To the design office,

We make storage racks and handling equipment and sell them from a catalogue to mid-sized factories and warehouses. Customers now ask us for an under-drive lifting robot. It drives beneath a loaded rack, raises it off the floor and carries it away. We expect to sell about 100 a year.

It must carry 2000 kg. The load's centre may lie 150 mm lengthwise and 80 mm sideways from the middle of the deck, and 450 mm above the rack's underside. Our racks have their undersides 570 to 600 mm above the floor and 1100 mm clear between the legs. Each must rise at least 80 mm, within 20 seconds. The robot may be 2200 mm long and weigh 800 kg unladen.

Aisles are tight, so it must turn on the spot within a 2.4 m circle and also drive sideways. Along the aisle it should do 1 m/s, laden, and manage 5% ramps. It should stop within 15 mm of its mark. Floors are indoor concrete, and IP20 is enough.

One charge should last six hours, with half the driving laden. Our chargers give 40 A at 48 V. Going from 10 to 80% may take two and a half hours, by hand plug or unattended in a dock.

People walk in the same aisles, so ISO 3691-4 applies. If the robot dies under a rack, staff must be able to set the load down and push the robot out. Customers' own fitters do the servicing, including worn drive tyres.

We have sheet metal, machining, welding and paint shops. Our suppliers cover castings, mouldings, extrusions, gears, rubber, plastics, drives and electronics.

Regards,
Product management

The designer's answer:

The racks set the height. With undersides from 570 mm, I put the lowered deck at 510 mm. The highest rack stands at 600 mm and must rise 80 mm, so the deck has to reach 680 mm. I take a stroke of 190 mm, to 700 mm. The body is 1900 x 900 mm. Everything else has to fit under that deck: battery, lift, wheels and a clear view for the safety scanners.

**Grip without carrying the rack**

Turning on the spot and driving sideways rule out two fixed driven wheels. Mecanum wheels could do it, but all four would carry the payload, and each would need a motor, a reducer and a suspension strong enough for it. I use two wheels on the centreline, 1350 mm apart, that both drive and steer. Four casters on a rigid frame carry the load.

The drive wheels then need enough pressure to grip, but not so much that they lift the empty robot off its casters. At 700 kg it weighs 6.9 kN. Each drive unit has two springs of 14 N/mm, squeezed from 190 to 122 mm, which give 1.9 kN. With the unit's own weight that makes about 2.7 kN on the wheel. The casters keep 1.5 kN. Four kN on each drive wheel would leave them nothing.

At a friction of 0.6 the two wheels grip with 3.2 kN. Laden, a 5% ramp with 2% rolling resistance takes 2700 x 9.81 x 0.07 = 1.9 kN. At the crest a drive wheel stands 270 mm beyond the nearest caster's contact, so it drops 13.5 mm. The slides have 15 mm each way. Even if all four springs were that far extended, grip would be 2.8 kN.

Each unit hangs under a 20 mm plate on two chromed 40 mm rods, which run upright in dry bushes, so braking doesn't unload the wheel. The rods stand 285 mm either side of the steering axis. The traction motor's end sweeps a radius of 237 mm and passes the springs with 8 mm to spare.

Traction is a 2.5 kW, 7.96 Nm servo through a 31.43:1 hub reducer into a 250 mm wheel. That gives 1.2 m/s at 2880 rpm and about 225 Nm, where the ramp asks 1.9 / 2 x 0.125 = 0.12 kNm. A 6 Nm spring-applied brake on the motor shaft gives 6 x 31.43 / 0.125 = 1.5 kN at the tyre, just below the 1.6 kN of grip. That the wheel doesn't lock on level ground isn't shown: the friction is a guess, and gear losses add to the braking. Both must be measured before release, and the brake's springs chosen to suit.

For steering, a 100 mm tyre scrubbing on the spot needs about 0.6 x 2700 x 0.1 / 4 = 40 Nm. A 400 W servo at 196:1 gives some 210 Nm and 92 degrees a second. Its pinion walks round a toothed slewing ring. Three pilots in the base plate, milled in one set-up, fix both gear meshes.

**A deck that cannot drop**

A scissor lift is the usual choice. With arms 1000 mm long folded to 150 mm, it would need 21 / tan 8.6° = 139 kN of horizontal push, and it would fill the middle, where the battery belongs. Four screw jacks push straight up and leave the middle free.

They stand at 375 mm lengthwise and 155 mm sideways. With the load at its permitted offset, the worst jack carries 4.9 x (1 + 150/375 + 80/155) plus its share of the deck, 9.8 kN of its 20. The Tr32 x 6 screws have a lead angle of 3.8° against about 5.9° of friction, so they lock themselves, and each nut has a safety nut below it.

One 1 kW servo drives all four through an 8:1 reducer, three bevel gearboxes and shafts, so the corners stay level. At 3000 rpm and 24:1 the deck rises 12.5 mm/s. Load and deck weigh 21 kN: 21000 x 0.006 / (2π x 24) = 0.84 Nm, which at 32% efficiency is 2.6 Nm of the motor's 3.18.

The screws shouldn't take side loads. Four 40 mm posts in bronze bushes do that. Nuts and bushes float in the lift frame until they are tightened from above.

**Frame and skin**

At 100 a year, casting patterns would not pay back on a frame this long. It is S355 plate, laser cut and welded: a battery bay between two 10 mm bulkheads, with a 15 mm wing plate and 12 mm ribs at each end. Welding distorts, so the seats of jacks, casters, posts and sleeves are milled afterwards, 1 mm deep. A rib is 132 mm high and weakest at its 20 mm hoisting hole, where the section modulus is 24,800 mm³. Taken alone, with 12.8 kN at the contact of a caster that trails outward, 145 mm beyond the hole, and a spring's 0.95 kN 325 mm beyond it, it sees (12800 x 145 + 950 x 325) / 24800 = 87 MPa, where S355 yields at 355. The fatigue of the welds has yet to be worked out. A caster that trails sideways can take more, but on a shorter lever.

The shell is 2 mm sheet with rolled corners. A slot 50 mm high and 75 mm deep runs round it. Two 270° scanners hang in opposite corners and look out through it. The casters swing out through openings in the sides, but stay inside the bumper line. A folding bellows closes the gap under the raised deck.

Hands reach the deck's lower edge and the shell's cut edges. Left square, they would stay sharp under their powder coat. So before coating the deck's edge is milled to a radius of 2 mm, and the shell's are rounded to 0.5 mm by hand.

**Power, leads and dead robots**

The 48 V, 105 Ah pack holds 5.0 kWh, or 840 W for six hours. At the 1 m/s asked, rolling takes 0.53 kW laden and 0.14 empty. The mean of 0.33 becomes 0.44 kW at 75% efficiency, and the controls add 0.2. That leaves about 0.2 kW for lifting.

Leads reach each drive unit through the middle of its slewing ring, with a sideways bow above it as slack for steering and springing. Rear charging contacts are live only in the dock.

A key switch opens the brakes from a small battery of its own, for about half an hour. A cordless driver on the lift motor's hexagon, behind a side hatch, winds the deck down at four turns a millimetre.

**Building and servicing**

Jacks, shafts and posts go into the machined frame first, then casters and sleeves. The suspension plates are lowered in with their rods, and the sleeves are tightened on the rods so that these can't bind. Steering heads and wheel units are built on the bench and come up from below. Electrics, shell, lift frame, battery and deck follow.

For a tyre, the deck is raised, its bellows pulled open and that end set on stands. Once the cable ties on the wheel's guard are cut, three leads and four M8 screws, reached from above through the slewing ring, release the wheel with its cheeks. The steering gears stay in mesh.

**Check against the brief**

Rack fit is met: 510 mm high and 980 mm wide over the bumpers, so 60 mm free each side. The highest rack rises 100 mm, and the full stroke takes 15.2 s of the 20 allowed. Length is met at 1980 mm over the bumpers, of 2200. The screen sits upright in the front of the shell, 35 mm behind the bumper's face, so that the bumper meets a leg and stops the robot first: at the 0.1 m/s allowed in a rack, response takes 21 mm and braking 8. On a hood that tilts it by 10° it would stand 15 mm beyond the bumper, where only the scanners protect it. From the shell's face it reaches 36 mm inward, of the 110 up to the lift frame. Mass is met at about 700 kg of 800. The turning circle is met at 2.12 m of 2.4, and speed at 1 m/s laden. The 5% ramp is met when driven straight on. Turning back on it laden, with the casters to swing round, is to be tested downhill and missed uphill: about 2.2 kN to swivel them and 2700 x 9.81 x 0.05 = 1.3 kN of slope make 3.5 kN, more than the 3.2 of grip. The controller, which senses the slope, is to bar that start, so a robot blocked on its way down has to wait or drive on to the level. This miss stays open: the springs must press harder, or product management must agree to the limit, which I have yet to ask.

The 2000 kg at its full offset is met in the lift and, on a flat floor, at the casters, with up to 8.9 kN on the worst at rest. A sideways brake stop adds 3.0 x 0.96 / (2 x 0.69) = 2.1 kN, which makes about 11 kN of the 11.8 allowed, a thin margin. It is missed on an uneven floor. If one caster hangs free and the frame is taken as rigid, another carries up to 14.1 kN against a rating of 11.8. Frame twist and tread will relieve it, but that must be measured. The casters must be rated for at least these 14.1 kN plus what braking adds there, which has to be worked out; bigger ones may need more height and room to swing. For tipping in a sideways stop, the load height is met: braking and offset ask 4.5 kNm, and the casters hold 6.3.

Starting sideways or on the spot, laden, is to be tested. I estimate 2.2 kN to swivel the laden casters from rest, against 3.2 kN of grip, and an off-centre load leaves less margin. Stopping within 15 mm is to be tested; a floor-code camera is there for it. Six hours is to be tested. Charging is met: 73.5 Ah at 40 A takes 1.8 h of the 2.5. Hand lowering and tyre changing are provided for, and the pushing force is to be tested. IP20 and ISO 3691-4 are to be tested. For the latter, the brakes alone would stop it laden, downhill from the 1.2 m/s it could do, in about 0.9 m after 0.25 m of response, inside a 1.5 m field. That counts on 2% rolling resistance; without it the brakes would need 1.15 m, and little of the field would be left. The safety controller can't tell a laden robot from an empty one, so it always holds the speed to the 1 m/s asked, and keeps the 1.5 m field. That brings response and braking down to 0.25 / 1.2 + 1.15 / 1.2² = 1.0 m.

One more weak spot remains. A 5 mm sill must be taken rolling: from rest the front casters need about 4 kN, more than the grip. Whether customers' floors have such sills is still to be asked; if so, the casters need larger wheels.

The model below still has the casters rated for 11.8 kN. I hold back its release until stronger ones are chosen and fitted in.

design.py (build123d, millimetres) builds the pieces and their assembly, and ends with product, the parts list, where each made piece names the folder of its shop programs. Its other words: bodies: what moves as one, the first standing still; joins: how the copies of a body hold; joints: a tree, each at 0 in the pose drawn; stops: copies that meet at the end of a range; couples: gears, screws, belts and cables; rolls: how it runs on the floor; springs: their two ends; cables: drawn only; order: each copy with the way it comes from, and how far; show: about six seconds of the product at work; along: threaded on before the wire is fixed; slings: cloth or cord fast to two bodies; carries: the load of its use; yearly: how many are made in a year; spec: the ratings, loads, sizes and flows of such a product; drives: what moves each axis; tools: tool points with their payload. Part 1 of 5:

FILE: design.py
"""Under-drive lifting mobile robot for 2000 kg: four casters on a rigid frame, two sprung and steered drive wheels, a deck on four screw jacks."""

import math
from functools import cache

from build123d import *


# ---- Body. The screen end is the front (-x); the rear half is the front half turned about z.
LENGTH, WIDTH, HEIGHT, CORNER_R = 1900, 900, 510, 100
END_X, SIDE_Y = LENGTH / 2, WIDTH / 2
GROUND_CLEARANCE, SHELL_TOP = 40, 480
SKIN, SKIN_BEND_R, WELD_GAP = 2, 2, 0.1
SLOT_LOW, SLOT_HIGH, SLOT_DEPTH, SLOT_CHAMFER = 220, 270, 75, 57
CORE_X, CORE_Y = END_X - SLOT_DEPTH, SIDE_Y - SLOT_DEPTH
RIM_WIDTH = 55
LEDGE_X, LEDGE_Y, LEDGE_GUSSET = 870, 350, 112  # inner edges of the ledges
LEDGE_NOTCH_X, LEDGE_NOTCH = 640, (60, 18)  # the leads of charge contacts and end bumpers rise here
SHELL_SCREWS_X, SHELL_SCREW_Y = (340, 710), 361
HATCH_X, HATCH_LOW, HATCH_HIGH, HATCH_GAP = 275, 88, 392, 1
HATCH_SCREWS = [(-261, 379), (0, 379), (261, 379), (-261, 101), (261, 101)]
TAB_T = 5
OPENING_X, OPENING_LENGTH, OPENING_TOP, OPENING_R, OPENING_FRAME_T = 460, 250, 200, 15, 6
BUMPER_OUT, BUMPER_HIGH = 40, 25
BUMPER_Z = GROUND_CLEARANCE + BUMPER_HIGH / 2
SIDE_BUMPER_SCREWS, END_BUMPER_SCREWS_X, END_BUMPER_SCREWS_Y = (-305, 0, 305), (630, 800), (-250, 0, 250)
SIDE_LEAD_X, END_LEAD_X = 280, 760  # where the bumpers' leads come in

# ---- Fittings in the shell
LIGHT_Z, LIGHT_HIGH, LIGHT_TAIL, LIGHT_SCREW_TAIL = 461, 15, 14, 26
LENS_T, DIFFUSER_T, DIFFUSER_HIGH, DIFFUSER_TAIL, LED_T = 3, 4, 22, 34, 3
STOP_X, STOP_Z, CUP_D, CUP_THREAD, CUP_DEPTH, CUP_FLOOR = 803, 412, 70, 64, 15, 4  # the mushroom stands 10 out of its cup, for a palm
PANEL_HOLE = 22.3  # IEC 60947-5-1 mounting hole for 22 mm operators
BUTTONS_X = [-713 + 60 * k for k in range(4)]
VENT_Y, VENT_Z, VENT_SLOT, MESH_T = 328, 357, (12, 133), 1
ANTENNA, ANTENNA_STUD, ANTENNA_HOLE = (48, 16), (16, 18), 16.3  # outside the steel shell, which is their ground plane
REAR_ANTENNA, FAR_ANTENNA = (-300, 359), (660, 340)  # each on its own face
SCREEN_Z, SCREEN_CUTOUT, SCREEN_DEEP = 387, (192, 138), 30  # standard cut-out of a 7 inch panel, in the shell itself: the screen stays behind the bumper
SCREEN_CLAMP_Y, SCREEN_CLAMP_PITCH = 82, 70
SCANNER_X, SCANNER_Y, SCANNER_HOOD_D, SCANNER_LOW, SCANNER_TOP, SCANNER_PLATE_T = 882, 382, 84, 233, 330, 3
SCANNER_STUDS = [(-15, 64), (-15, -64), (-75, 0)]  # three-point levelling mount
SPEAKER_Y, SPEAKER_Z, SPEAKER_PITCH = 150, 380, 56
ISOLATOR_X, RELEASE_X, SOCKET_X, SERVICE_Z, SOCKET_HOLE = 520, 610, -520, 330, 40.3
ISOLATOR_FLANGE, ISOLATOR_HOLE, ISOLATOR_PITCH, ISOLATOR_STUDS = (69, 4), 52, 56, 30  # of a 200 A battery switch with two M10 studs
CHARGE_Z, CHARGE_BLOCK, CHARGE_PITCH, CHARGE_SCREW_PITCH = 140, (180, 70, 15), 76, (160, 50)
CONTACT, CONTACT_SUNK, CHARGE_BLOCK_R = (50, 40, 8), 4, 6

# ---- Deck and lift frame
DECK_T, DECK_CHAMFER, DECK_EDGE_R, STROKE = 12, 3, 2, 190
BEAM, BEAM_WALL, BEAM_X, BEAM_Y = 60, 6, 850, 360
DECK_Z = HEIGHT - DECK_T
BEAM_LOW = DECK_Z - BEAM
DECK_SCREWS_X = [s * x for x in (178, 260, 615, 680, 800) for s in (1, -1)]
CHANNEL = (100, 40, 5)
CHANNELS = [(-577, 180), (-287, 0), (287, 180), (577, 0)]  # x, and the way round that each lies
CHANNEL_HOLES = [(32, 0), (-28, 0), (0, 228), (-41, 196), (-41, 258)]
DECK_SMALL_SCREWS = [(x + (-u if turn else u), v) for x, turn in CHANNELS for u, v in CHANNEL_HOLES]
YOKE_LOW, YOKE_T, YOKE_WIDE, YOKE_Y, WEB_T = 248, 14, 84, 280, 8
YOKE_SEAT_Y, YOKE_FIXTURE_HOLES = 105, [(x, y) for x in (-20, 20) for y in (-70, 70)]  # between its seats the yoke is held for milling
BELLOWS_INSET, BELLOWS_WIDE = 15, 25  # the lift beams pass 20 inside the folds
BELLOWS_FOLDS, BELLOWS_FOLD, BELLOWS_LIP = 12, 20, 0.5  # 240 of cloth for a gap of 213 at most

# ---- Frame
WING_TOP, WING_T, FRAME_Y = SLOT_LOW - SKIN, 15, 440
WING_LOW = WING_TOP - WING_T
WING_END, ARM_END, ARM_INNER, ARM_OUTER = 454, 745, 235, 345  # an arm of the wing plate reaches along each side of the drive unit
CASTER_EAR, CASTER_EAR_RUN, SHELL_EAR = (530, 425), 40, (690, 377)
FACED = 1  # milled off the seats of a weldment after welding
JACK_SEAT, POST_SEAT = WING_LOW + FACED, WING_TOP - FACED
LAND_R, POST_SEAT_D = 4, 56  # the seats keep 14 from the bulkhead, so the cutter's collet nut passes it
JACK_LAND, CASTER_LAND, SLEEVE_LAND = (329, 470, -270, 270), (374, 526, 262, 435), (625, 725, 225, 335)  # x from, to; y from, to
WING_FIXTURE_HOLES = [(x, s * y) for x, y in ((340, 400), (580, 290)) for s in (1, -1)]  # the frame is screwed to pillars by these, for milling
BAY_X, BULKHEAD_T, BULKHEAD_LOW, BULKHEAD_TOP, BULKHEAD_Y = 305, 10, 60, 428, 345
WING_X = BAY_X + BULKHEAD_T
PAN_TOP, PAN_T = 84, 6
SPINE_Y, SPINE_T, SPINE_TOP = -40, 10, 359
RIB_Y, RIB_T, RIB_TOP, RIB_TAPER, RIB_TAIL, RIB_LEG, HOIST_HOLE = 327, 12, 350, (430, 820), 40, 30, (350, 325, 20)
FRAME_POST, FRAME_POST_Y = (30, RIB_T), RIB_Y + RIB_T / 2
# The beam lies above the end bumper's screws, so a key reaches them from under the robot; the gap takes up the errors of both weldments.
BUMPER_BEAM, BUMPER_BEAM_LOW, BUMPER_BEAM_GAP = (40, 12), 62, 10
RIB_END = END_X - SKIN - BUMPER_BEAM_GAP - BUMPER_BEAM[1]
TIE, TIE_WALL, VENT_D = 40, 4, 4
FLOAT = 1.5  # play of what is lined up on a weldment before its screws are tightened
LEDGE_ANGLE, LEDGE_T, LEDGE_LONG, LEDGE_HOLES = 30, 5, 240, (-100, 100)
CABLE_WINDOW = (8, 104, WING_TOP + 0.5, 250)
PAN_CABLE_Y, PAN_CABLE_D = 385, 24
SPINE_CABLE, SPINE_WINDOW = (268, 300), (40, 70, 15)
RISER_X, RISER_Y, RISER_BRACKET = 441, 58, (104, 132, 5)  # where the loops to the drive units are tied

# ---- Casters: twin 150 wheels, 145 plate with 13.5 holes on 120 x 120
CASTER_X, CASTER_Y, CASTER_D, CASTER_TRAIL, CASTER_HIGH = 450, 345, 150, 45, 196
CASTER_PLATE, CASTER_PLATE_T, CASTER_PITCH, CASTER_TREAD, CASTER_GAP = 145, 12, 120, 46, 6
CASTER_CROWN_R, CASTER_SHOULDER_R = 100, 6
LOCK_WASHER_T, CASTER_PAD_T = 2.5, JACK_SEAT - CASTER_HIGH

# ---- Drive units
DRIVE_X, WHEEL_D, WHEEL_WIDE, STEER_RANGE = 675, 250, 100, 110
AXLE_Z = WHEEL_D / 2
CHEEK_Y, CHEEK_T, MOTOR_CHEEK_R, BRAKE_CHEEK_R = 54, 20, 80, 72
CHEEK_SCREW_X, CHEEK_DOWEL_X, DOWEL_SLOT_LONG, CHEEK_NOTCH = 37, 57, 8, (52, 26, 5)
BASE_LOW, BASE_T = 281, 12
BASE_TOP = BASE_LOW + BASE_T
RING_HIGH, RING_BORE, RING_SPIGOT, RING_RACE, RING_PILOT, INNER_PCD, OUTER_PCD = 40, 110, 120, 180, 190, 148, 214
MODULE, RING_TEETH, PINION_TEETH, ENCODER_TEETH, BACKLASH = 2.5, 98, 20, 18, 0.2
PINION_ANGLE, ENCODER_ANGLE, PINION_WIDE, PINION_LIFT, ENCODER_GEAR_WIDE = -40, -75, 26, 4, 12
STOP_ANGLE, STOP_R, STOP_D = 122.5, 150, 24
SWITCH_TURN, STOP_PIN_TURN = 115.5, 122.5  # the stop's edge trips a switch at 111 degrees and meets a pin at 115
HUB_RATIO, STEER_REDUCER_RATIO = 31.43, 40
HUB_PCD, WHEEL_PCD, WHEEL_WEB, BRAKE_PCD, COVER_PCD = 132, 104, (-40, -24), 96, 126
WHEEL_BORE = 82  # the wheel comes off over the bearing, which stays on the hub
HUB_BEARING = (50, 80, 16)  # 6010-2RS
COVER_D, COVER_BORE, COVER_LONG, COVER_END = 136, 116, 52, 4
CABLE_GUARD, GUARD_TONGUE, GUARD_SCREW_X = (90, 104, 3), (42, 180), 15
REDUCER_PCD, REDUCER_PILOT, STEER_REDUCER_LONG, LIFT_REDUCER_LONG = 70, 50, 85, 95
ENCODER_PCD, ENCODER_PILOT = 32, 20
# Servos: frame, body length, pilot, bolt circle, screw, shaft, shaft length, key
TRACTION_SERVO = (130, 140, 110, 145, 8, 22, 46, 6)
STEER_SERVO = (60, 95, 50, 70, 5, 14, 30, 5)
LIFT_SERVO = (80, 170, 70, 90, 6, 19, 35, 6)
CONNECTOR_AT, ENCODER_CAP = 40, 20  # from the end of a servo's body
HAND_HEXAGON = (13, 15)  # on the lift motor's second shaft end, behind the far hatch: a cordless driver lowers the deck without power

# ---- Suspension: each drive unit hangs under a plate that slides on two rods, against two springs
TRAVEL = 15  # each way; the crest or foot of a 5% ramp takes 13.5
RING_SEAT, RING_SEAT_D, SUSPENSION_T, SUSPENSION_R, SUSPENSION_END_R = BASE_TOP + RING_HIGH, 240, 20, 135, 45
SUSPENSION_LOW = RING_SEAT - FACED
SUSPENSION_TOP = SUSPENSION_LOW + SUSPENSION_T
ROD_Y, ROD_D, ROD_SPIGOT, ROD_SPIGOT_LONG, ROD_SEAT_D, ROD_WASHER = 285, 40, 28, 17, 60, (40, 17, 6)
SLIDE_BUSH, BUSH_SUNK = (ROD_D, 44, 30), 1  # wrapped bush to ISO 3547: bore, outside, length
SLEEVE_D, SLEEVE_BORE, SLEEVE_FLANGE_D, SLEEVE_FLANGE_T, SLEEVE_PCD = 54, 42, 90, 12, 74
SPRING_WIRE, SPRING_D, SPRING_COILS, SPRING_FREE, SPRING_FITTED, SPRING_SEAT_D = 8, 80, 8, 190, 122, 84  # 14 N/mm, 950 N as fitted
SPRING_TOP = JACK_SEAT - SLEEVE_FLANGE_T
ROD_LOW = SPRING_TOP - SPRING_FITTED
SLEEVE_LOW, SLEEVE_TOP = ROD_LOW + TRAVEL, RING_SEAT - TRAVEL  # the sleeve's ends are the stops
WASHER_T, CLAMP_WASHER_D, STOP_WASHER_D = 10, 40, 48

# ---- Lift drive
JACK_X, JACK_Y, SHAFT_Z, LEAD, JACK_RATIO, LIFT_REDUCER_RATIO = 375, 155, 150, 6, 3, 8
JACK_PITCH, JACK_PILOT, SCREW_D, SCREW_TOP, NUT_D, NUT_PCD = (70, 80), 82, 32, 492, 45, 65
GEARBOX_PITCH, GEARBOX_FACE, GEARBOX_NECK, GEARBOX_PILOT, LIFT_FLANGE_PITCH = 56, 50, 50, 30, 92
SHAFT_D, SHAFT_KEY, KEY_LONG, KEY_AT = 16, 5, 16, 11  # keys to DIN 6885 A
CROSS_JOINT_Y, LINE_JOINTS_X = 72.5, (77.5, 269.5)
COUPLING_D, COUPLING_LONG, HALF_GAP = 38, 60, 8.5  # the jaws lie between the shaft ends
CAP_SCREWS = [(y, 19) for y in (-13, 13)]
COUPLING_SCREWS = [(y, s * z) for s in (1, -1) for y, z in CAP_SCREWS]
LINE_SHAFT_LONG = LINE_JOINTS_X[1] - LINE_JOINTS_X[0] - 2 * HALF_GAP
GUARD_X, GUARD_Z, GUARD_WIDE, GUARD_HOLES = 422, 107, 220, [(s * 80, 70) for s in (1, -1)]
POST_Y, POST_D, POST_SPIGOT, SPIGOT_LONG, OVERRUN = 240, 40, 25, 12, 5
GUIDE_D, GUIDE_LONG, GUIDE_FLANGE_D, GUIDE_FLANGE_T, GUIDE_PCD = 50, 58, 80, 10, 68
GUIDE_LOW, GUIDE_PLAY = POST_SEAT + OVERRUN, 0.1
POST_TOP = GUIDE_LOW + GUIDE_LONG + STROKE + OVERRUN
# Each lift switch sees its target bar on the rear yoke over the whole stroke. Half way into the overrun one loses it: the bar's lower end
# rises past the top limit, or its upper end sinks below the bottom limit. A dead switch reads as a limit.
LIFT_SWITCH_Y, LIFT_SWITCH_GAP, TARGET, SWITCH_BOSS = 133, 2, (25, 12, 205), (52, 23)
TARGET_X = JACK_X - YOKE_WIDE / 2 - TARGET[1]
TOP_LIMIT, BOTTOM_LIMIT = (LIFT_SWITCH_Y, YOKE_LOW + STROKE + OVERRUN / 2), (-LIFT_SWITCH_Y, YOKE_LOW + TARGET[2] - OVERRUN / 2)
CARRIER, CARRIER_PITCH, CARRIER_SHIFT = (48, 26, 5), 32, 4  # each switch is set so far up or down in slots

# ---- Battery and electrics
BATTERY, BAR_Z, BAR_T, BAR_PITCH = (480, 300, 260), 160, 6, 524
RAIL_T, RAIL_HIGH, RAIL_LONG, RAIL_FLARE = 4, 30, 350, (38, 15)  # the flare's length and angle
STRIP, STRIP_X, STRIP_RAMP, STRIP_HOLES, STRIP_SUNK = (390, 30, 5), 220, 30, (-160, 0, 160), 0.5  # the strips lie 1 above the sill of the hatch
PAD_T = 3  # a 4 mm foam strip, squeezed
BATTERY_BACK = SPINE_Y - SPINE_T
BATTERY_FRONT = BATTERY_BACK - BATTERY[1]
PANEL_T, PANEL_X, PANEL_SCREW_X, PANEL_Y = 6, 300, 290, 170
POWER_Z, CONTROL_Z = WING_TOP, SPINE_TOP + PANEL_T
EAR, EAR_T, PLUG = 14, 2, 10
DRIVES_Y, DRIVE_DEEP, DRIVE_HIGH = 230, 130, 130
CAMERA_D, CAMERA_PITCH, CAMERA_BODY, CAMERA_FLANGE_T = 50, 56, 44, 3  # it goes in and comes out from below
BOARD, BOARD_X, BOARD_PITCH, STANDOFF, STANDOFF_HOLE = (100, 140, 1.6), 230, (90, 130), 12, 4.2
BOARD_R, HEADER_Y = 3, 62
# Connectors of the light board: x, and the edge (+y or -y) that each faces
HEADERS = {
    "supply": (-32, 1), "front right light": (-16, 1), "precharge": (0, 1), "rear right light": (16, 1), "speaker": (32, 1),
    "link": (-30, -1), "buttons": (-9, -1), "front left light": (13, -1), "rear left light": (30, -1),
}
# Cased units: x, y and z size, and whether the ears lie along x
CASES = {
    "Traction drive": (70, DRIVE_DEEP, DRIVE_HIGH, True),
    "Steering drive": (45, DRIVE_DEEP, DRIVE_HIGH, True),
    "Lift drive": (55, DRIVE_DEEP, DRIVE_HIGH, True),
    "Contactor": (56, 56, 70, False),
    "Socket contactor": (56, 56, 70, False),
    "Bus block": (130, 30, 40, True),
    "Converter": (160, 95, 38, True),
    "Branch breaker": (160, 56, 38, True),
    "Fuse": (90, 36, 32, True),
    "Charge fuse": (90, 36, 32, True),
    "Control fuse": (50, 24, 26, True),
    "Precharge relay": (70, 28, 28, True),
    "Brake relay": (100, 44, 24, True),
    "Release battery": (150, 44, 30, True),
    "Chopper": (110, 56, 38, True),
    "Braking resistor": (80, 215, 40, False),
    "Controller": (160, 120, 45, False),
    "Network switch": (70, 120, 30, False),
    "Radio": (50, 120, 30, False),
    "Safety controller": (130, 120, 70, False),
}
ON_POWER_PANEL = {
    "Traction drive": [(225, DRIVES_Y), (-225, DRIVES_Y)],
    "Steering drive": [(125, DRIVES_Y), (-125, DRIVES_Y)],
    "Lift drive": [(0, DRIVES_Y)],
    "Contactor": [(45, 48), (-45, 48)],
    "Bus block": [(0, 122)],
}
ON_CONTROL_PANEL = {"Controller": [(-190, -PANEL_Y)], "Network switch": [(-65, -PANEL_Y)], "Radio": [(5, -PANEL_Y)], "Safety controller": [(105, -PANEL_Y)]}
ON_SPINE = {"Converter": [(30, 290)], "Branch breaker": [(-170, 320)], "Chopper": [(-145, 250)], "Precharge relay": [(195, 335)]}
# What is changed in the field stands on the floor pan, just behind the far hatch.
FUSE_Y, RELAY_Y = 352, 410
FUSE_ROW = {"Fuse": [(208, FUSE_Y)], "Control fuse": [(78, FUSE_Y)], "Charge fuse": [(-105, FUSE_Y)], "Socket contactor": [(-215, 345)]}
RELAY_ROW = {"Brake relay": [(0, RELAY_Y)], "Release battery": [(170, RELAY_Y)]}
ON_PAN = {"Braking resistor": [(-190, 165)], **FUSE_ROW, **RELAY_ROW}

# ---- Metric screws: pitch, clearance hole, cap head, countersunk head
PITCH = {3: 0.5, 4: 0.7, 5: 0.8, 6: 1, 8: 1.25, 10: 1.5, 12: 1.75, 16: 2}
CLEAR = {3: 3.4, 4: 4.5, 5: 5.5, 6: 6.6, 8: 9, 10: 11, 12: 13.5}
CAP_HEAD = {3: 5.5, 4: 7, 5: 8.5, 6: 10, 8: 13, 10: 16, 12: 18, 16: 24}
SUNK_HEAD = 2.24
NUTS = {4: (7, 3.2), 6: (10, 5.2), 8: (13, 6.8)}
PLAIN_WASHER_T = 1.6  # for M6

UP, DOWN, PLUS_X, MINUS_X, PLUS_Y, MINUS_Y = (0, 0, 1), (0, 0, -1), (1, 0, 0), (-1, 0, 0), (0, 1, 0), (0, -1, 0)
CUT = Mode.SUBTRACT
CENTRE = [(0, 0)]


# ================================================================ Patterns and shared features

def polar(r, angle):
    return (r * math.cos(math.radians(angle)), r * math.sin(math.radians(angle)))


def ring(pcd, count, start=0, centre=(0, 0)):
    return [(centre[0] + x, centre[1] + y) for x, y in (polar(pcd / 2, start + 360 * k / count) for k in range(count))]


def square(pitch_x, pitch_y=None, centre=(0, 0)):
    return [(centre[0] + i * pitch_x / 2, centre[1] + j * (pitch_y or pitch_x) / 2) for i in (1, -1) for j in (1, -1)]


def ears(name, centre=(0, 0)):
    """The two fixing holes of a cased unit."""
    long, wide, _, along_x = CASES[name]
    u, v = (long / 2 + EAR / 2, 0) if along_x else (long / 2 - 7 if long > 60 or name == "Radio" else 0, wide / 2 + EAR / 2)
    return [(centre[0] + s * u, centre[1] + s * v) for s in (1, -1)]


def all_ears(layout):
    return [p for name, centres in layout.items() for c in centres for p in ears(name, c)]


def rod(d, z0, z1, points=CENTRE, plane=Plane.XY, mode=Mode.ADD):
    with BuildSketch(plane.offset(z0)) as circles:
        with Locations(*points):
            Circle(d / 2)
    extrude(circles.sketch, z1 - z0, mode=mode)


def bore(d, z0, z1, points=CENTRE, plane=Plane.XY):
    rod(d, z0, z1, points, plane, CUT)


def slab(long, wide, z0, z1, points=CENTRE, r=0, plane=Plane.XY, mode=Mode.ADD):
    with BuildSketch(plane.offset(z0)) as faces:
        with Locations(*points):
            RectangleRounded(long, wide, r) if r else Rectangle(long, wide)
    extrude(faces.sketch, z1 - z0, mode=mode)


def spin(profile, plane=Plane.XY, mode=Mode.ADD):
    """Revolves (radius, height) points about the plane's normal."""
    with BuildSketch(Plane(plane.origin, x_dir=plane.x_dir, z_dir=-plane.y_dir)) as section:
        Polygon(*profile, align=None)
    revolve(section.sketch, Axis(plane.origin, plane.z_dir), mode=mode)


def countersink(size, points, top, plane=Plane.XY, below=0):
    """Through holes for ISO 10642 screws, whose heads lie so far below the face."""
    with Locations(*[plane.location * Pos(x, y, top) for x, y in points]):
        CounterSinkHole(CLEAR[size] / 2, SUNK_HEAD * size / 2 + below, counter_sink_angle=90)


def drilled_depth(size, depth):
    return depth + 3 * PITCH[size]


def blind_thread(size, depth, mouth, way):
    """A tapped hole from mouth along way, with the tap drill's run-out and point."""
    core, deep = (size - PITCH[size]) / 2, drilled_depth(size, depth)
    spin([(0, 0), (size / 2, 0), (size / 2, depth), (core, depth), (core, deep), (0, deep + 0.6 * core)], Plane(mouth, z_dir=way), CUT)


def key(shaft, width, z0, z1):
    """A parallel key that stands out of a shaft along z toward +x."""
    slab(width, width - 0.04, z0, z1, [(shaft / 2 - 0.1 * width, 0)])


def keyway_top(shaft, width):
    return round(shaft / 2 + 0.47 * width, 1)


def keyed_bore(shaft, width, z0, z1):
    bore(shaft, z0, z1)
    slab(keyway_top(shaft, width), width, z0, z1, [(keyway_top(shaft, width) / 2, 0)], mode=CUT)


def folded(path, t, radius, plane=Plane.XY):
    """Section of a bent sheet: path is one face, the metal lies to its left, radius is the inner one."""
    points = [Vector(*p) for p in path]
    ways = [(b - a).normalized() for a, b in zip(points, points[1:])]
    lefts = [Vector(-w.Y, w.X) for w in ways]
    mitres = [lefts[0], *((a + b) / (1 + a.dot(b)) for a, b in zip(lefts, lefts[1:])), lefts[-1]]
    other = [p + m * t for p, m in zip(points, mitres)]
    with BuildSketch(plane) as section:
        Polygon(*points, *other[::-1], align=None)
        for k in range(1, len(points) - 1):
            turns_left = ways[k - 1].cross(ways[k]).Z > 0
            for corner, outside in ((points[k], turns_left), (other[k], not turns_left)):
                fillet(section.vertices().sort_by_distance(corner)[0], radius + t * outside)
    return section.sketch


def gear(teeth):
    """Involute spur gear, 20 degrees, with a tooth on +x."""
    pitch_r, pressure = MODULE * teeth / 2, math.radians(20)
    base_r, tip_r, root_r = pitch_r * math.cos(pressure), pitch_r + MODULE, pitch_r - 1.25 * MODULE
    involute = lambda r: math.tan(a := math.acos(min(base_r / r, 1))) - a
    half = lambda r: math.degrees((math.pi * MODULE - BACKLASH) / 4 / pitch_r + involute(pitch_r) - involute(r))
    start_r = max(base_r, root_r)
    radii = [start_r + (tip_r - start_r) * (k / 4) ** 1.5 for k in range(5)]
    with BuildSketch() as outline:
        with BuildLine():
            for k in range(teeth):
                a, step = 360 * k / teeth, 360 / teeth
                for side in (-1, 1):
                    Spline(*[polar(r, a + side * half(r)) for r in radii])
                    if start_r > root_r:
                        Line(polar(root_r, a + side * half(start_r)), polar(start_r, a + side * half(start_r)))
                ThreePointArc(polar(tip_r, a - half(tip_r)), polar(tip_r, a), polar(tip_r, a + half(tip_r)))
                ThreePointArc(polar(root_r, a + half(start_r)), polar(root_r, a + step / 2), polar(root_r, a + step - half(start_r)))
        make_face()
    return outline.sketch


def facing(origin, way, x_dir=None):
    """A plane whose normal is way; on an upright face its y points up."""
    return Plane(origin, x_dir=x_dir or ((1, 0, 0) if way[2] else (-way[1], way[0], 0)), z_dir=way)


NEAR, FAR = facing((0, -SIDE_Y, 0), MINUS_Y), facing((0, SIDE_Y, 0), PLUS_Y)
FRONT, REAR = facing((-END_X, 0, 0), MINUS_X), facing((END_X, 0, 0), PLUS_X)

CASTER_HOLES = [p for s in (1, -1) for p in square(CASTER_PITCH, centre=(CASTER_X, s * CASTER_Y))]
JACKS, POSTS = [(JACK_X, s * JACK_Y) for s in (1, -1)], [(JACK_X, s * POST_Y) for s in (1, -1)]
JACK_HOLES = [p for c in JACKS for p in square(*JACK_PITCH, centre=c)]
RODS = [(0, s * ROD_Y) for s in (1, -1)]
SLEEVES, SLEEVE_PATTERN = [(DRIVE_X, y) for _, y in RODS], ring(SLEEVE_PCD, 4, 45)
SLEEVE_HOLES = [(x + u, y + v) for x, y in SLEEVES for u, v in SLEEVE_PATTERN]
WING_LANDS = [JACK_LAND] + [(x0, x1, s * y0, s * y1) for x0, x1, y0, y1 in (CASTER_LAND, SLEEVE_LAND) for s in (1, -1)]
SHELL_SCREWS = [(x, s * SHELL_SCREW_Y) for x in SHELL_SCREWS_X for s in (1, -1)]
END_GEARBOX_HOLES = square(GEARBOX_PITCH, centre=(JACK_X, 0))
GEARBOX_HOLES = square(GEARBOX_PITCH, centre=(0, SHAFT_Z))
LIFT_SWITCHES = [TOP_LIMIT, BOTTOM_LIMIT]
CARRIER_HOLES = [(y + s * CARRIER_PITCH / 2, z) for y, z in LIFT_SWITCHES for s in (1, -1)]
FLANGE_ANGLES = (60, 120, 240, 300)  # a key reaches these screws from above, between the yoke's webs
NUT_PATTERN = [polar(NUT_PCD / 2, a) for a in FLANGE_ANGLES]  # the jack's nut is ordered with its flange tapped so; the flange carries the yoke
GUIDE_PATTERN = [polar(GUIDE_PCD / 2, a) for a in FLANGE_ANGLES]
NUT_HOLES = [(x, y + s * JACK_Y) for s in (1, -1) for x, y in NUT_PATTERN]
GUIDE_HOLES = [(x, y + s * POST_Y) for s in (1, -1) for x, y in GUIDE_PATTERN]
PINION_AT = polar(MODULE * (RING_TEETH + PINION_TEETH) / 2, PINION_ANGLE)
ENCODER_AT = polar(MODULE * (RING_TEETH + ENCODER_TEETH) / 2, ENCODER_ANGLE)
STOP_AT = polar(STOP_R, STOP_ANGLE)
STEER_SWITCHES = [polar(STOP_R, STOP_ANGLE + s * SWITCH_TURN) for s in (1, -1)]
STOP_PINS = [polar(STOP_R, STOP_ANGLE + s * STOP_PIN_TURN) for s in (1, -1)]
FIXTURE_HOLES = square(90, 400)  # a suspension plate is held by these on the machine's table
CHEEK_SCREWS = square(2 * CHEEK_SCREW_X, 2 * CHEEK_Y + CHEEK_T)
CHEEK_DOWELS = square(2 * CHEEK_DOWEL_X, 2 * CHEEK_Y + CHEEK_T)
DOWEL_HOLES, DOWEL_SLOTS = CHEEK_DOWELS[:2], CHEEK_DOWELS[2:]
# Four of the inner ring's twelve holes take the cheeks' screws, so the wheel comes down with its cheeks and the steering stays in mesh.
RING_HOLES = ring(INNER_PCD, 12)
INNER_HOLES = [p for p in RING_HOLES if min(math.dist(p, q) for q in CHEEK_SCREWS) > 1]
OUTER_HOLES, CABLE_PLATE_HOLES = ring(OUTER_PCD, 8, 22.5), ring(INNER_PCD, 4, 45)
REDUCER_HOLES, ENCODER_HOLES = ring(REDUCER_PCD, 4, 45, PINION_AT), ring(ENCODER_PCD, 3, 90, ENCODER_AT)
HUB_HOLES, WHEEL_HOLES = ring(HUB_PCD, 8, 22.5), ring(WHEEL_PCD, 6)
BRAKE_HOLES, COVER_HOLES = ring(BRAKE_PCD, 3, 30), ring(COVER_PCD, 6)
CHEEK_TOP = BASE_LOW - AXLE_Z
GUARD_LOW = BASE_LOW - CHEEK_NOTCH[1]
CABLE_GUARD_HOLES = square(2 * GUARD_SCREW_X, 2 * CHEEK_Y + CHEEK_T)
STRIP_Y = BATTERY_BACK - STRIP[0] / 2
STRIP_SCREWS = [(s * STRIP_X, STRIP_Y + v) for s in (1, -1) for v in STRIP_HOLES]
ISOLATOR_HOLES = square(ISOLATOR_PITCH, centre=(-ISOLATOR_X, SERVICE_Z))
SCANNER_HOLES = square(50)
PAN_CABLES = [(s * SIDE_LEAD_X, -s * PAN_CABLE_Y) for s in (1, -1)]
BOARD_HOLES = square(*BOARD_PITCH, centre=(BOARD_X, -PANEL_Y))
PANEL_HOLES = [(s * PANEL_SCREW_X, v) for s in (1, -1) for v in LEDGE_HOLES]
SCANNER_PLACE = Pos(SCANNER_X, SCANNER_Y) * Rot(Z=45)
LEDGE_STUDS = [tuple((SCANNER_PLACE * Pos(*p)).position)[:2] for p in SCANNER_STUDS]


def servo_holes(servo):
    return ring(servo[3], 4, 45)


# ================================================================ Frame: S355 plate, welded

def wing_outline():
    half = [(WING_X, CASTER_EAR[1]), CASTER_EAR, (CASTER_EAR[0] + CASTER_EAR_RUN, ARM_OUTER), (SHELL_EAR[0], ARM_OUTER), SHELL_EAR,
            (ARM_END, SHELL_EAR[1]), (ARM_END, ARM_INNER), (WING_END, ARM_INNER)]
    with BuildSketch() as outline:
        Polygon(*half[::-1], *[(x, -y) for x, y in half], align=None)
        fillet([v for v in outline.vertices() if v.X > WING_X + 1], 10)
    return outline.sketch


@cache
def make_wing_plate():
    """Casters, sleeves, jacks, end gearbox and guide posts stand on seats that are milled in the welded frame."""
    with BuildPart() as part:
        extrude(wing_outline(), WING_T)
        for x0, x1, y0, y1 in WING_LANDS:
            slab(x1 - x0, abs(y1 - y0), 0, FACED, [((x0 + x1) / 2, (y0 + y1) / 2)], r=LAND_R, mode=CUT)
        bore(POST_SEAT_D, WING_T - FACED, WING_T, POSTS)
        bore(JACK_PILOT, 0, WING_T, JACKS)
        bore(GEARBOX_PILOT, 0, WING_T, [(JACK_X, 0)])
        bore(POST_SPIGOT, 0, WING_T, POSTS)
        bore(SLEEVE_D + FLOAT, 0, WING_T, SLEEVES)  # the sleeves float until they are tightened, on the rods
        bore(8 + FLOAT, 0, WING_T, SLEEVE_HOLES)
        bore(CLEAR[8], 0, WING_T, JACK_HOLES + WING_FIXTURE_HOLES)
        countersink(8, END_GEARBOX_HOLES, WING_T)
        bore(12, 0, WING_T, CASTER_HOLES)
        bore(6, 0, WING_T, SHELL_SCREWS)
    return part.part


@cache
def make_bulkhead():
    y0, y1, z0, z1 = CABLE_WINDOW
    half = [(FRAME_Y, BULKHEAD_LOW), (FRAME_Y, WING_TOP), (BULKHEAD_Y, WING_TOP), (BULKHEAD_Y, BULKHEAD_TOP)]
    with BuildPart() as part:
        with BuildSketch() as outline:
            Polygon(*half, *[(-y, z) for y, z in half[::-1]], align=None)
            fillet(outline.vertices().group_by(Axis.Y)[0], 10)
            with Locations(*[(y, z + SWITCH_BOSS[1]) for y, z in LIFT_SWITCHES]):
                RectangleRounded(SWITCH_BOSS[0], 3 * SWITCH_BOSS[1], 8, align=(Align.CENTER, Align.MAX))
        extrude(amount=BULKHEAD_T)
        slab(y1 - y0, z1 - z0, 0, BULKHEAD_T, [((y0 + y1) / 2, (z0 + z1) / 2)], r=5, mode=CUT)
        slab(130, 100, 0, BULKHEAD_T, [(225, 320)], r=25, mode=CUT)  # air passes the drives here
        bore(GEARBOX_NECK + 10, 0, BULKHEAD_T, [(0, SHAFT_Z)])
        with BuildSketch():
            with Locations(*LIFT_SWITCHES):
                SlotCenterToCenter(2 * CARRIER_SHIFT, 14, rotation=90)
        extrude(amount=BULKHEAD_T, mode=CUT)
        bore(5, 0, BULKHEAD_T, GUARD_HOLES + CARRIER_HOLES)
    return part.part


@cache
def make_floor_pan():
    with BuildPart() as part:
        slab(2 * BAY_X, 2 * FRAME_Y, 0, PAN_T)
        slab(CAMERA_BODY + 2, CAMERA_BODY + 2, 0, PAN_T, r=4, mode=CUT)
        bore(4, 0, PAN_T, square(CAMERA_PITCH) + all_ears(ON_PAN) + STRIP_SCREWS)
        bore(PAN_CABLE_D, 0, PAN_T, PAN_CABLES)
        slab(10, 200, 0, PAN_T, [(90 + 22 * k, 220) for k in range(7)], r=4.9, mode=CUT)  # air inlet, too narrow for a finger
    return part.part


@cache
def make_spine():
    with BuildPart() as part:
        slab(2 * BAY_X, SPINE_TOP - PAN_TOP, 0, SPINE_T, [(0, (SPINE_TOP + PAN_TOP) / 2)])
        slab(*SPINE_WINDOW[:2], 0, SPINE_T, [SPINE_CABLE], r=SPINE_WINDOW[2], mode=CUT)
        bore(4, 0, SPINE_T, all_ears(ON_SPINE))
        countersink(8, GEARBOX_HOLES, SPINE_T)
    return part.part


@cache
def make_wing_rib():
    """A girder on the wing plate's arm, from the bulkhead over caster and sleeve; its tail carries shell and bumper beam."""
    tail_low, leg_x, leg_low = WING_TOP - RIB_TAIL, RIB_END - RIB_LEG, BUMPER_BEAM_LOW + 5
    with BuildPart() as part:
        with BuildSketch() as outline:
            Polygon((WING_X, WING_TOP), (ARM_END, WING_TOP), (ARM_END, tail_low), (leg_x, tail_low), (leg_x, leg_low), (RIB_END, leg_low), (RIB_END, WING_TOP),
                    (RIB_TAPER[1], WING_TOP), (RIB_TAPER[0], RIB_TOP), (WING_X, RIB_TOP), align=None)
            fillet(outline.vertices().sort_by_distance((leg_x, tail_low))[0], 30)
        extrude(amount=RIB_T)
        bore(HOIST_HOLE[2], 0, RIB_T, [HOIST_HOLE[:2]])  # takes a shackle, for hoisting with the deck off
    return part.part


@cache
def make_frame_post():
    """Stands behind a wing rib and leads its moment into floor pan and tie tube."""
    with BuildPart() as part:
        slab(FRAME_POST[0], BULKHEAD_TOP - TIE - PAN_TOP, 0, FRAME_POST[1])
    return part.part


@cache
def make_bumper_beam():
    """Ties the ribs' tails, and backs the skirt against a knock that crushes the safety edge."""
    with BuildPart() as part:
        slab(2 * (RIB_Y + RIB_T), BUMPER_BEAM[0], 0, BUMPER_BEAM[1])
    return part.part


@cache
def make_caster_pad():
    """Packs a caster down from its seat."""
    with BuildPart() as part:
        slab(CASTER_PLATE, CASTER_PLATE, 0, CASTER_PAD_T, r=10)
        bore(CLEAR[12], 0, CASTER_PAD_T, square(CASTER_PITCH))
    return part.part


@cache
def make_riser_bracket():
    wide, high, t = RISER_BRACKET
    with BuildPart() as part:
        with BuildSketch() as outline:
            Rectangle(wide, high, align=(Align.CENTER, Align.MIN))
            fillet(outline.vertices().group_by(Axis.Y)[-1], 8)
        extrude(amount=t)
        slab(5, 10, 0, t, [(14 * k - 42, z) for k in range(7) for z in (70, 115)], r=2.4, mode=CUT)  # for cable ties
    return part.part


def box_tube(size, wall, long):
    with BuildSketch(Plane.YZ) as section:
        RectangleRounded(size, size, 1.5 * wall)
        RectangleRounded(size - 2 * wall, size - 2 * wall, 0.5 * wall, mode=CUT)
    extrude(section.sketch, long / 2, both=True)


def angle_bar(size, wall, long):
    with BuildSketch(Plane.YZ) as section:
        Polygon((0, 0), (size, 0), (size, wall), (wall, wall), (wall, size), (0, size), align=None)
    extrude(section.sketch, long / 2, both=True)


@cache
def make_tie_tube():
    with BuildPart() as part:
        box_tube(TIE, TIE_WALL, 2 * BAY_X)
        bore(VENT_D, 0, TIE / 2)  # lets the air out while it is welded shut
    return part.part


@cache
def make_panel_ledge():
    with BuildPart() as part:
        angle_bar(LEDGE_ANGLE, LEDGE_T, LEDGE_LONG)
        bore(5, 0, LEDGE_T, [(x, BAY_X - PANEL_SCREW_X) for x in LEDGE_HOLES])
    return part.part


@cache
def make_battery_rail():
    """Guides the battery's side; its flared mouth lies just behind the hatch."""
    out, aside = polar(*RAIL_FLARE)
    with BuildPart() as part:
        extrude(folded([(0, 0), (RAIL_LONG, 0), (RAIL_LONG + out, aside)], RAIL_T, 1.5 * RAIL_T), RAIL_HIGH / 2, both=True)
    return part.part


@cache
def make_slide_strip():
    """The battery slides in on two of these, up the ramp at +x."""
    long, wide, t = STRIP
    with BuildPart() as part:
        with BuildSketch(Plane.XZ):
            Polygon((-long / 2, 0), (long / 2, 0), (long / 2 - t / math.tan(math.radians(STRIP_RAMP)), t), (-long / 2, t), align=None)
        extrude(amount=wide / 2, both=True)
        countersink(4, [(x, 0) for x in STRIP_HOLES], t, below=STRIP_SUNK)
    return part.part


@cache
def make_battery_lug():
    """Built about its tapped hole."""
    reach = BAY_X - BAR_PITCH / 2
    with BuildPart() as part:
        slab(reach + 14, 40, 0, SPINE_T, [((reach - 14) / 2, 0)])
        bore(8, 0, SPINE_T)
    return part.part


@cache
def make_battery_bar():
    with BuildPart() as part:
        slab(BAR_PITCH + 22, 40, 0, BAR_T, r=5)
        bore(CLEAR[8], 0, BAR_T, [(s * BAR_PITCH / 2, 0) for s in (1, -1)])
    return part.part


@cache
def make_power_panel():
    with BuildPart() as part:
        slab(2 * PANEL_X, 296, 0, PANEL_T, [(0, 150)], r=8)
        bore(CLEAR[6], 0, PANEL_T, [(x, PANEL_Y + v) for x, v in PANEL_HOLES])
        bore(4, 0, PANEL_T, all_ears(ON_POWER_PANEL))
        slab(14, 90, 0, PANEL_T, [(s * 64, DRIVES_Y) for s in (1, -1)], r=6.9, mode=CUT)  # air rises between the drives
    return part.part


@cache
def make_control_panel():
    with BuildPart() as part:
        slab(2 * PANEL_X, 256, 0, PANEL_T, [(0, -PANEL_Y)], r=8)
        bore(CLEAR[6], 0, PANEL_T, [(x, v - PANEL_Y) for x, v in PANEL_HOLES])
        bore(4, 0, PANEL_T, all_ears(ON_CONTROL_PANEL))
        bore(STANDOFF_HOLE, 0, PANEL_T, BOARD_HOLES)  # for M3 clinch standoffs
    return part.part


@cache
def make_light_board():
    with BuildPart() as part:
        slab(*BOARD[:2], 0, BOARD[2], r=BOARD_R)
        bore(3.2, 0, BOARD[2], square(*BOARD_PITCH))
    return part.part


# ================================================================ Suspension

def stepped(steps, edge=0.5):
    """The outside of a turned piece from (diameter, z0, z1) steps, with both ends chamfered."""
    points = [(d / 2, z) for d, z0, z1 in steps for z in (z0, z1)]
    (r0, z0), (r1, z1) = points[0], points[-1]
    return [(r0 - edge, z0), (r0, z0 + edge), *points[1:-1], (r1, z1 - edge), (r1 - edge, z1)]


def hollow(steps, edge=0.5):
    """The bore of a turned piece from such steps, with a lead-in at both mouths."""
    points = [(d / 2, z) for d, z0, z1 in steps for z in (z0, z1)]
    (r0, z0), (r1, z1) = points[0], points[-1]
    return [(r0 + edge, z0), (r0, z0 + edge), *points[1:-1], (r1, z1 - edge), (r1 + edge, z1)]


def turned(outside, inside=None):
    spin(outside + (inside[::-1] if inside else [(0, outside[-1][1]), (0, outside[0][1])]))


ROD_LONG, ROD_TOP_THREAD, ROD_FOOT_THREAD = RING_SEAT - ROD_LOW, (16, 36), (12, 28)
ROD_OUTSIDE = stepped([(ROD_D, 0, ROD_LONG), (ROD_SPIGOT - 0.04, ROD_LONG, ROD_LONG + ROD_SPIGOT_LONG)], 1)
SLEEVE_LONG, SLEEVE_FLANGE_LOW, BUSH_SEAT_LONG = SLEEVE_TOP - SLEEVE_LOW, SPRING_TOP - SLEEVE_LOW, SLIDE_BUSH[2] + BUSH_SUNK
SLEEVE_FLANGE_TOP = SLEEVE_FLANGE_LOW + SLEEVE_FLANGE_T
SLEEVE_OUTSIDE = stepped([(SLEEVE_D, 0, SLEEVE_FLANGE_LOW), (SLEEVE_FLANGE_D, SLEEVE_FLANGE_LOW, SLEEVE_FLANGE_TOP), (SLEEVE_D, SLEEVE_FLANGE_TOP, SLEEVE_LONG)], 1)
SLEEVE_INSIDE = hollow([(SLIDE_BUSH[1], 0, BUSH_SEAT_LONG), (SLEEVE_BORE, BUSH_SEAT_LONG, SLEEVE_LONG - BUSH_SEAT_LONG), (SLIDE_BUSH[1], SLEEVE_LONG - BUSH_SEAT_LONG, SLEEVE_LONG)])
STOP_LONG, STOP_THREAD = SUSPENSION_LOW - BASE_TOP - 3, (10, 18)
STOP_OUTSIDE = stepped([(STOP_D, 0, STOP_LONG)], 1)


def suspension_outline():
    """Round about the slewing ring and each rod, with straight flanks between."""
    flank = math.degrees(math.asin((SUSPENSION_R - SUSPENSION_END_R) / ROD_Y))
    (x0, y0), (x1, y1) = polar(SUSPENSION_R, flank), polar(SUSPENSION_END_R, flank)
    with BuildSketch() as outline:
        with BuildLine():
            for s in (1, -1):
                ThreePointArc((s * x0, -y0), (s * SUSPENSION_R, 0), (s * x0, y0))
                ThreePointArc((-x1, s * (ROD_Y + y1)), (0, s * (ROD_Y + SUSPENSION_END_R)), (x1, s * (ROD_Y + y1)))
                for t in (1, -1):
                    Line((s * x0, t * y0), (s * x1, t * (ROD_Y + y1)))
        make_face()
    return outline.sketch


@cache
def make_suspension_plate():
    """The seats and pilots of slewing ring and rods are milled in one set-up."""
    with BuildPart() as part:
        extrude(suspension_outline(), SUSPENSION_T)
        bore(RING_SEAT_D, 0, FACED)
        bore(ROD_SEAT_D, 0, FACED, RODS)
        bore(RING_PILOT, 0, SUSPENSION_T)
        bore(ROD_SPIGOT, 0, SUSPENSION_T, RODS)
        bore(CLEAR[8], 0, SUSPENSION_T, OUTER_HOLES + FIXTURE_HOLES)
        bore(CLEAR[10], 0, SUSPENSION_T, [STOP_AT])
    return part.part


@cache
def make_slide_rod():
    with BuildPart() as part:
        turned(ROD_OUTSIDE)
        blind_thread(*ROD_FOOT_THREAD, (0, 0, 0), UP)
        blind_thread(*ROD_TOP_THREAD, (0, 0, ROD_LONG + ROD_SPIGOT_LONG), DOWN)
    return part.part


@cache
def make_slide_sleeve():
    """Its flange lies under the wing plate and seats the spring, which its lower half guides; the bushes' seats are H7."""
    with BuildPart() as part:
        turned(SLEEVE_OUTSIDE, SLEEVE_INSIDE)
        bore(8, SLEEVE_FLANGE_LOW, SLEEVE_FLANGE_TOP, SLEEVE_PATTERN)
    return part.part


@cache
def make_suspension_spring():
    return washer(SPRING_D, SPRING_D - 2 * SPRING_WIRE, SPRING_FITTED)


@cache
def make_spring_seat():
    with BuildPart() as part:
        rod(SPRING_SEAT_D, 0, WASHER_T)
        countersink(12, CENTRE, WASHER_T)
    return part.part


@cache
def make_steering_stop():
    with BuildPart() as part:
        turned(STOP_OUTSIDE)
        blind_thread(*STOP_THREAD, (0, 0, STOP_LONG), DOWN)
    return part.part


def washer(outside, inside, t):
    with BuildPart() as part:
        rod(outside, 0, t)
        bore(inside, 0, t)
    return part.part


@cache
def make_clamp_washer():
    return washer(CLAMP_WASHER_D, CLEAR[12], WASHER_T)


@cache
def make_stop_washer():
    with BuildPart() as part:
        rod(STOP_WASHER_D, 0, WASHER_T)
        countersink(12, CENTRE, WASHER_T)
    return part.part


# ================================================================ Wheel bracket and steering gears

BASE_DISC_D, LOBE_R, LOBE_FROM, LOBE_TO, LOBE_BOSS_D = 220, 170, 22, -137, 90
CHEEK_THREAD, CHEEK_DOWEL, NOTCH_THREAD = (8, 22), (6, 14), (4, 9)
CHEEK_POCKETS, CHEEK_POCKET = [(s * 44, 88) for s in (1, -1)], (34, 36, 8, 6.5)
COVER_OUTSIDE = stepped([(COVER_D, 0, COVER_LONG)], 2)
COVER_LEAD_Z, COVER_LEAD_D, COVER_SLIT = 30, 10, 6
PINION_BORE, PINION_KEY, ENCODER_SHAFT = 20, 6, 8
PINION_KEYWAY, KEYWAY_R = keyway_top(PINION_BORE, PINION_KEY), 0.5
ENCODER_HUB = (20, 10)

@cache
def make_base_plate():
    with BuildPart() as part:
        with BuildSketch() as outline:
            Circle(LOBE_R)
            Polygon((0, 0), *[polar(2 * LOBE_R, a) for a in (LOBE_TO, -90, -30, LOBE_FROM)], align=None, mode=Mode.INTERSECT)
            Circle(BASE_DISC_D / 2)
            with Locations(PINION_AT):
                Circle(LOBE_BOSS_D / 2)
            corners = [v for v in outline.vertices() if abs(v.Y) > 1e-3]
            fillet(corners, 10)
        extrude(amount=BASE_T)
        bore(RING_SPIGOT, 0, BASE_T)  # this pilot and the next two set the gears' centre distances
        bore(REDUCER_PILOT, 0, BASE_T, [PINION_AT])
        bore(ENCODER_PILOT, 0, BASE_T, [ENCODER_AT])
        bore(8, 0, BASE_T, INNER_HOLES)
        bore(12, 0, BASE_T, STEER_SWITCHES)
        bore(10, 0, BASE_T, STOP_PINS)
        bore(CHEEK_DOWEL[0], 0, BASE_T, DOWEL_HOLES)
        with BuildSketch():  # one dowel places each cheek, and the other, in an H7 slot, only squares it
            with Locations(*DOWEL_SLOTS):
                SlotOverall(DOWEL_SLOT_LONG, CHEEK_DOWEL[0])
        extrude(amount=BASE_T, mode=CUT)
        bore(CLEAR[8], 0, BASE_T, CHEEK_SCREWS)
        countersink(6, REDUCER_HOLES, BASE_T)
        countersink(3, ENCODER_HOLES, BASE_T)
    return part.part


def cheek_outline(r, top=CHEEK_TOP):
    """Built about the axle; the notch in its top lets the cables out over the tyre."""
    with BuildSketch() as outline:
        Circle(r)
        Rectangle(2 * r, top, align=(Align.CENTER, Align.MIN))
        with Locations((0, CHEEK_TOP)):
            RectangleRounded(CHEEK_NOTCH[0], 2 * CHEEK_NOTCH[1], CHEEK_NOTCH[2], mode=CUT)
    return outline.sketch


def cheek(r):
    """The outer face is the top one."""
    long, wide, deep, corner = CHEEK_POCKET
    extrude(cheek_outline(r), CHEEK_T)
    slab(long, wide, CHEEK_T - deep, CHEEK_T, CHEEK_POCKETS, r=corner, mode=CUT)
    for s in (1, -1):
        blind_thread(*CHEEK_THREAD, (s * CHEEK_SCREW_X, CHEEK_TOP, CHEEK_T / 2), MINUS_Y)
        blind_thread(*NOTCH_THREAD, (s * GUARD_SCREW_X, GUARD_LOW - AXLE_Z, CHEEK_T / 2), MINUS_Y)
        d, depth = CHEEK_DOWEL
        spin([(0, 0), (d / 2, 0), (d / 2, depth), (0, depth + 0.3 * d)], Plane((s * CHEEK_DOWEL_X, CHEEK_TOP, CHEEK_T / 2), z_dir=MINUS_Y), CUT)


def lead_in(d, z, edge=0.5):
    spin([(0, z), (d / 2 + edge, z), (d / 2, z - edge), (0, z - edge)], mode=CUT)


@cache
def make_motor_cheek():
    with BuildPart() as part:
        cheek(MOTOR_CHEEK_R)
        bore(TRACTION_SERVO[2], 0, CHEEK_T)  # pilot of a 130 servo flange, and of the reducer
        lead_in(TRACTION_SERVO[2], CHEEK_T)
        bore(8, 0, CHEEK_T, servo_holes(TRACTION_SERVO))
        countersink(8, HUB_HOLES, CHEEK_T)
    return part.part


@cache
def make_brake_cheek():
    outside = HUB_BEARING[1]
    with BuildPart() as part:
        cheek(BRAKE_CHEEK_R)
        bore(outside, 0, CHEEK_T)  # H7 seat of the 6010 bearing, whose outer ring floats: the reducer's bearings locate the wheel
        lead_in(outside, CHEEK_T)
        bore(6, 0, CHEEK_T, BRAKE_HOLES)
        bore(5, 0, CHEEK_T, COVER_HOLES)
    return part.part


@cache
def make_brake_cover():
    with BuildPart() as part:
        turned(COVER_OUTSIDE)
        bore(COVER_BORE, 0, COVER_LONG - COVER_END)
        bore(CLEAR[5], 0, COVER_LONG, COVER_HOLES)
        bore(COVER_LEAD_D, COVER_BORE / 2 - 2, COVER_D / 2, [(0, COVER_LEAD_Z)], facing((0, 0, 0), PLUS_Y))
        slab(COVER_SLIT, COVER_D / 2, 0, COVER_LEAD_Z - 2, [(0, COVER_D / 2)], mode=CUT)  # the brake's lead slides in here as the cover goes on
    return part.part


@cache
def make_cable_guard():
    """Bridges the cheeks over the tyre; the leads lie on it and are tied to its tongues."""
    long, wide, t = CABLE_GUARD
    with BuildPart() as part:
        with BuildSketch():
            RectangleRounded(long, wide, 8)
            RectangleRounded(*GUARD_TONGUE, 5)
        extrude(amount=t)
        slab(4, 8, 0, t, [(x, s * (GUARD_TONGUE[1] / 2 - 8)) for x in (-14, 0, 14) for s in (1, -1)], r=1.9, mode=CUT)
        countersink(4, CABLE_GUARD_HOLES, t)
    return part.part


@cache
def make_pinion():
    with BuildPart() as part:
        extrude(gear(PINION_TEETH), PINION_WIDE)
        fillet([e for e in part.edges().filter_by(Axis.Z) if math.hypot(e.center().X, e.center().Y) < MODULE * (PINION_TEETH / 2 - 1.2)], 0.38 * MODULE)
        bore(PINION_BORE, 0, PINION_WIDE)
        slab(PINION_KEYWAY, PINION_KEY, 0, PINION_WIDE, [(PINION_KEYWAY / 2, 0)], r=KEYWAY_R, mode=CUT)
        spin([(0, 0), *hollow([(PINION_BORE, 0, PINION_WIDE)]), (0, PINION_WIDE)], mode=CUT)
    return part.part


@cache
def make_encoder_gear():
    d, long = ENCODER_HUB
    with BuildPart() as part:
        extrude(gear(ENCODER_TEETH), ENCODER_GEAR_WIDE)
        rod(d, ENCODER_GEAR_WIDE, ENCODER_GEAR_WIDE + long)
        bore(ENCODER_SHAFT, 0, ENCODER_GEAR_WIDE + long)
        bore(4, 0, d / 2, [(0, ENCODER_GEAR_WIDE + long / 2)], Plane.YZ)
    return part.part


@cache
def make_cable_plate():
    with BuildPart() as part:
        with BuildSketch() as outline:
            Circle(INNER_PCD / 2 + 10)
            with PolarLocations(118, 4):
                Circle(74, mode=CUT)  # a key reaches all the ring's screws between the arms
            fillet(outline.vertices(), 3)
        extrude(amount=SKIN)
        bore(68, 0, SKIN)
        bore(CLEAR[5], 0, SKIN, CABLE_PLATE_HOLES)
    return part.part


# ================================================================ Lift: shafts, guides, frame and deck

LINE_OUTSIDE = stepped([(SHAFT_D, 0, LINE_SHAFT_LONG)], 1)
LINE_KEYS, KEYSEAT_DEEP = (KEY_AT, LINE_SHAFT_LONG - KEY_AT), 3
POST_LONG, POST_THREAD = POST_TOP - POST_SEAT, (12, 28)
POST_OUTSIDE = stepped([(POST_SPIGOT - 0.04, -SPIGOT_LONG, 0), (POST_D, 0, POST_LONG)], 1)
GUIDE_FLANGE_LOW = YOKE_LOW - GUIDE_FLANGE_T - GUIDE_LOW
GUIDE_OUTSIDE = stepped([(GUIDE_D, 0, GUIDE_FLANGE_LOW), (GUIDE_FLANGE_D, GUIDE_FLANGE_LOW, GUIDE_FLANGE_LOW + GUIDE_FLANGE_T), (GUIDE_D, GUIDE_FLANGE_LOW + GUIDE_FLANGE_T, GUIDE_LONG)])
GUIDE_INSIDE = hollow([(POST_D + GUIDE_PLAY, 0, GUIDE_LONG)], 1)
CROSS_LONG = 2 * BEAM_Y - BEAM
DECK_BORES = {6: (8, 14, 8.5), 5: (6.6, 10, 6)}  # screw: hole, with play for the welded frame; counterbore; its depth
DECK_SCREWS = [(x, s * BEAM_Y) for x in DECK_SCREWS_X for s in (1, -1)]
CHANNEL_TAPS = sorted({(s * v, u) for u, v in CHANNEL_HOLES for s in (1, -1)})


def keyseats(places):
    with BuildSketch(Plane.YZ.offset(SHAFT_D / 2 - KEYSEAT_DEEP)) as seats:
        with Locations(*[(0, z) for z in places]):
            SlotOverall(KEY_LONG, SHAFT_KEY, rotation=90)
    extrude(seats.sketch, KEYSEAT_DEEP, mode=CUT)


@cache
def make_line_shaft():
    with BuildPart() as part:
        turned(LINE_OUTSIDE)
        keyseats(LINE_KEYS)
    return part.part


@cache
def make_switch_carrier():
    long, wide, t = CARRIER
    with BuildPart() as part:
        slab(long, wide, 0, t, r=3)
        bore(12, 0, t)
        with BuildSketch():
            with Locations(*[(s * CARRIER_PITCH / 2, 0) for s in (1, -1)]):
                SlotCenterToCenter(2 * CARRIER_SHIFT, CLEAR[5], rotation=90)
        extrude(amount=t, mode=CUT)
    return part.part


@cache
def make_shaft_guard():  # closes the couplings between two jacks against a hand in the wheel opening
    path = [(GUARD_X, WING_LOW - 3), (GUARD_X, GUARD_Z), (WING_X, GUARD_Z), (WING_X, BULKHEAD_LOW + 1)]
    with BuildPart() as part:
        extrude(folded(path, SKIN, SKIN_BEND_R, Plane.XZ), GUARD_WIDE / 2, both=True)
        bore(CLEAR[5], WING_X, WING_X + SKIN, GUARD_HOLES, Plane.YZ)
    return part.part


@cache
def make_guide_post():
    with BuildPart() as part:
        turned(POST_OUTSIDE)
        blind_thread(*POST_THREAD, (0, 0, -SPIGOT_LONG), UP)
        blind_thread(*POST_THREAD, (0, 0, POST_LONG), DOWN)
    return part.part


@cache
def make_guide_bush():
    with BuildPart() as part:
        turned(GUIDE_OUTSIDE, GUIDE_INSIDE)
        bore(6, 0, GUIDE_LONG, GUIDE_PATTERN)
    return part.part


@cache
def make_yoke_plate():  # its seats, at z = 0, are milled after welding; nuts and bushes float until they are tightened from above, on the posts
    with BuildPart() as part:
        slab(YOKE_WIDE, 2 * YOKE_Y, 0, YOKE_T)
        slab(YOKE_WIDE, 2 * YOKE_SEAT_Y, -FACED, 0)
        bore(CLEAR[8], -FACED, YOKE_T, YOKE_FIXTURE_HOLES)
        bore(NUT_D + FLOAT, 0, YOKE_T, [(0, s * JACK_Y) for s in (1, -1)])
        bore(GUIDE_D + FLOAT, 0, YOKE_T, [(0, s * POST_Y) for s in (1, -1)])
        bore(6 + FLOAT, 0, YOKE_T, NUT_HOLES + GUIDE_HOLES)
    return part.part
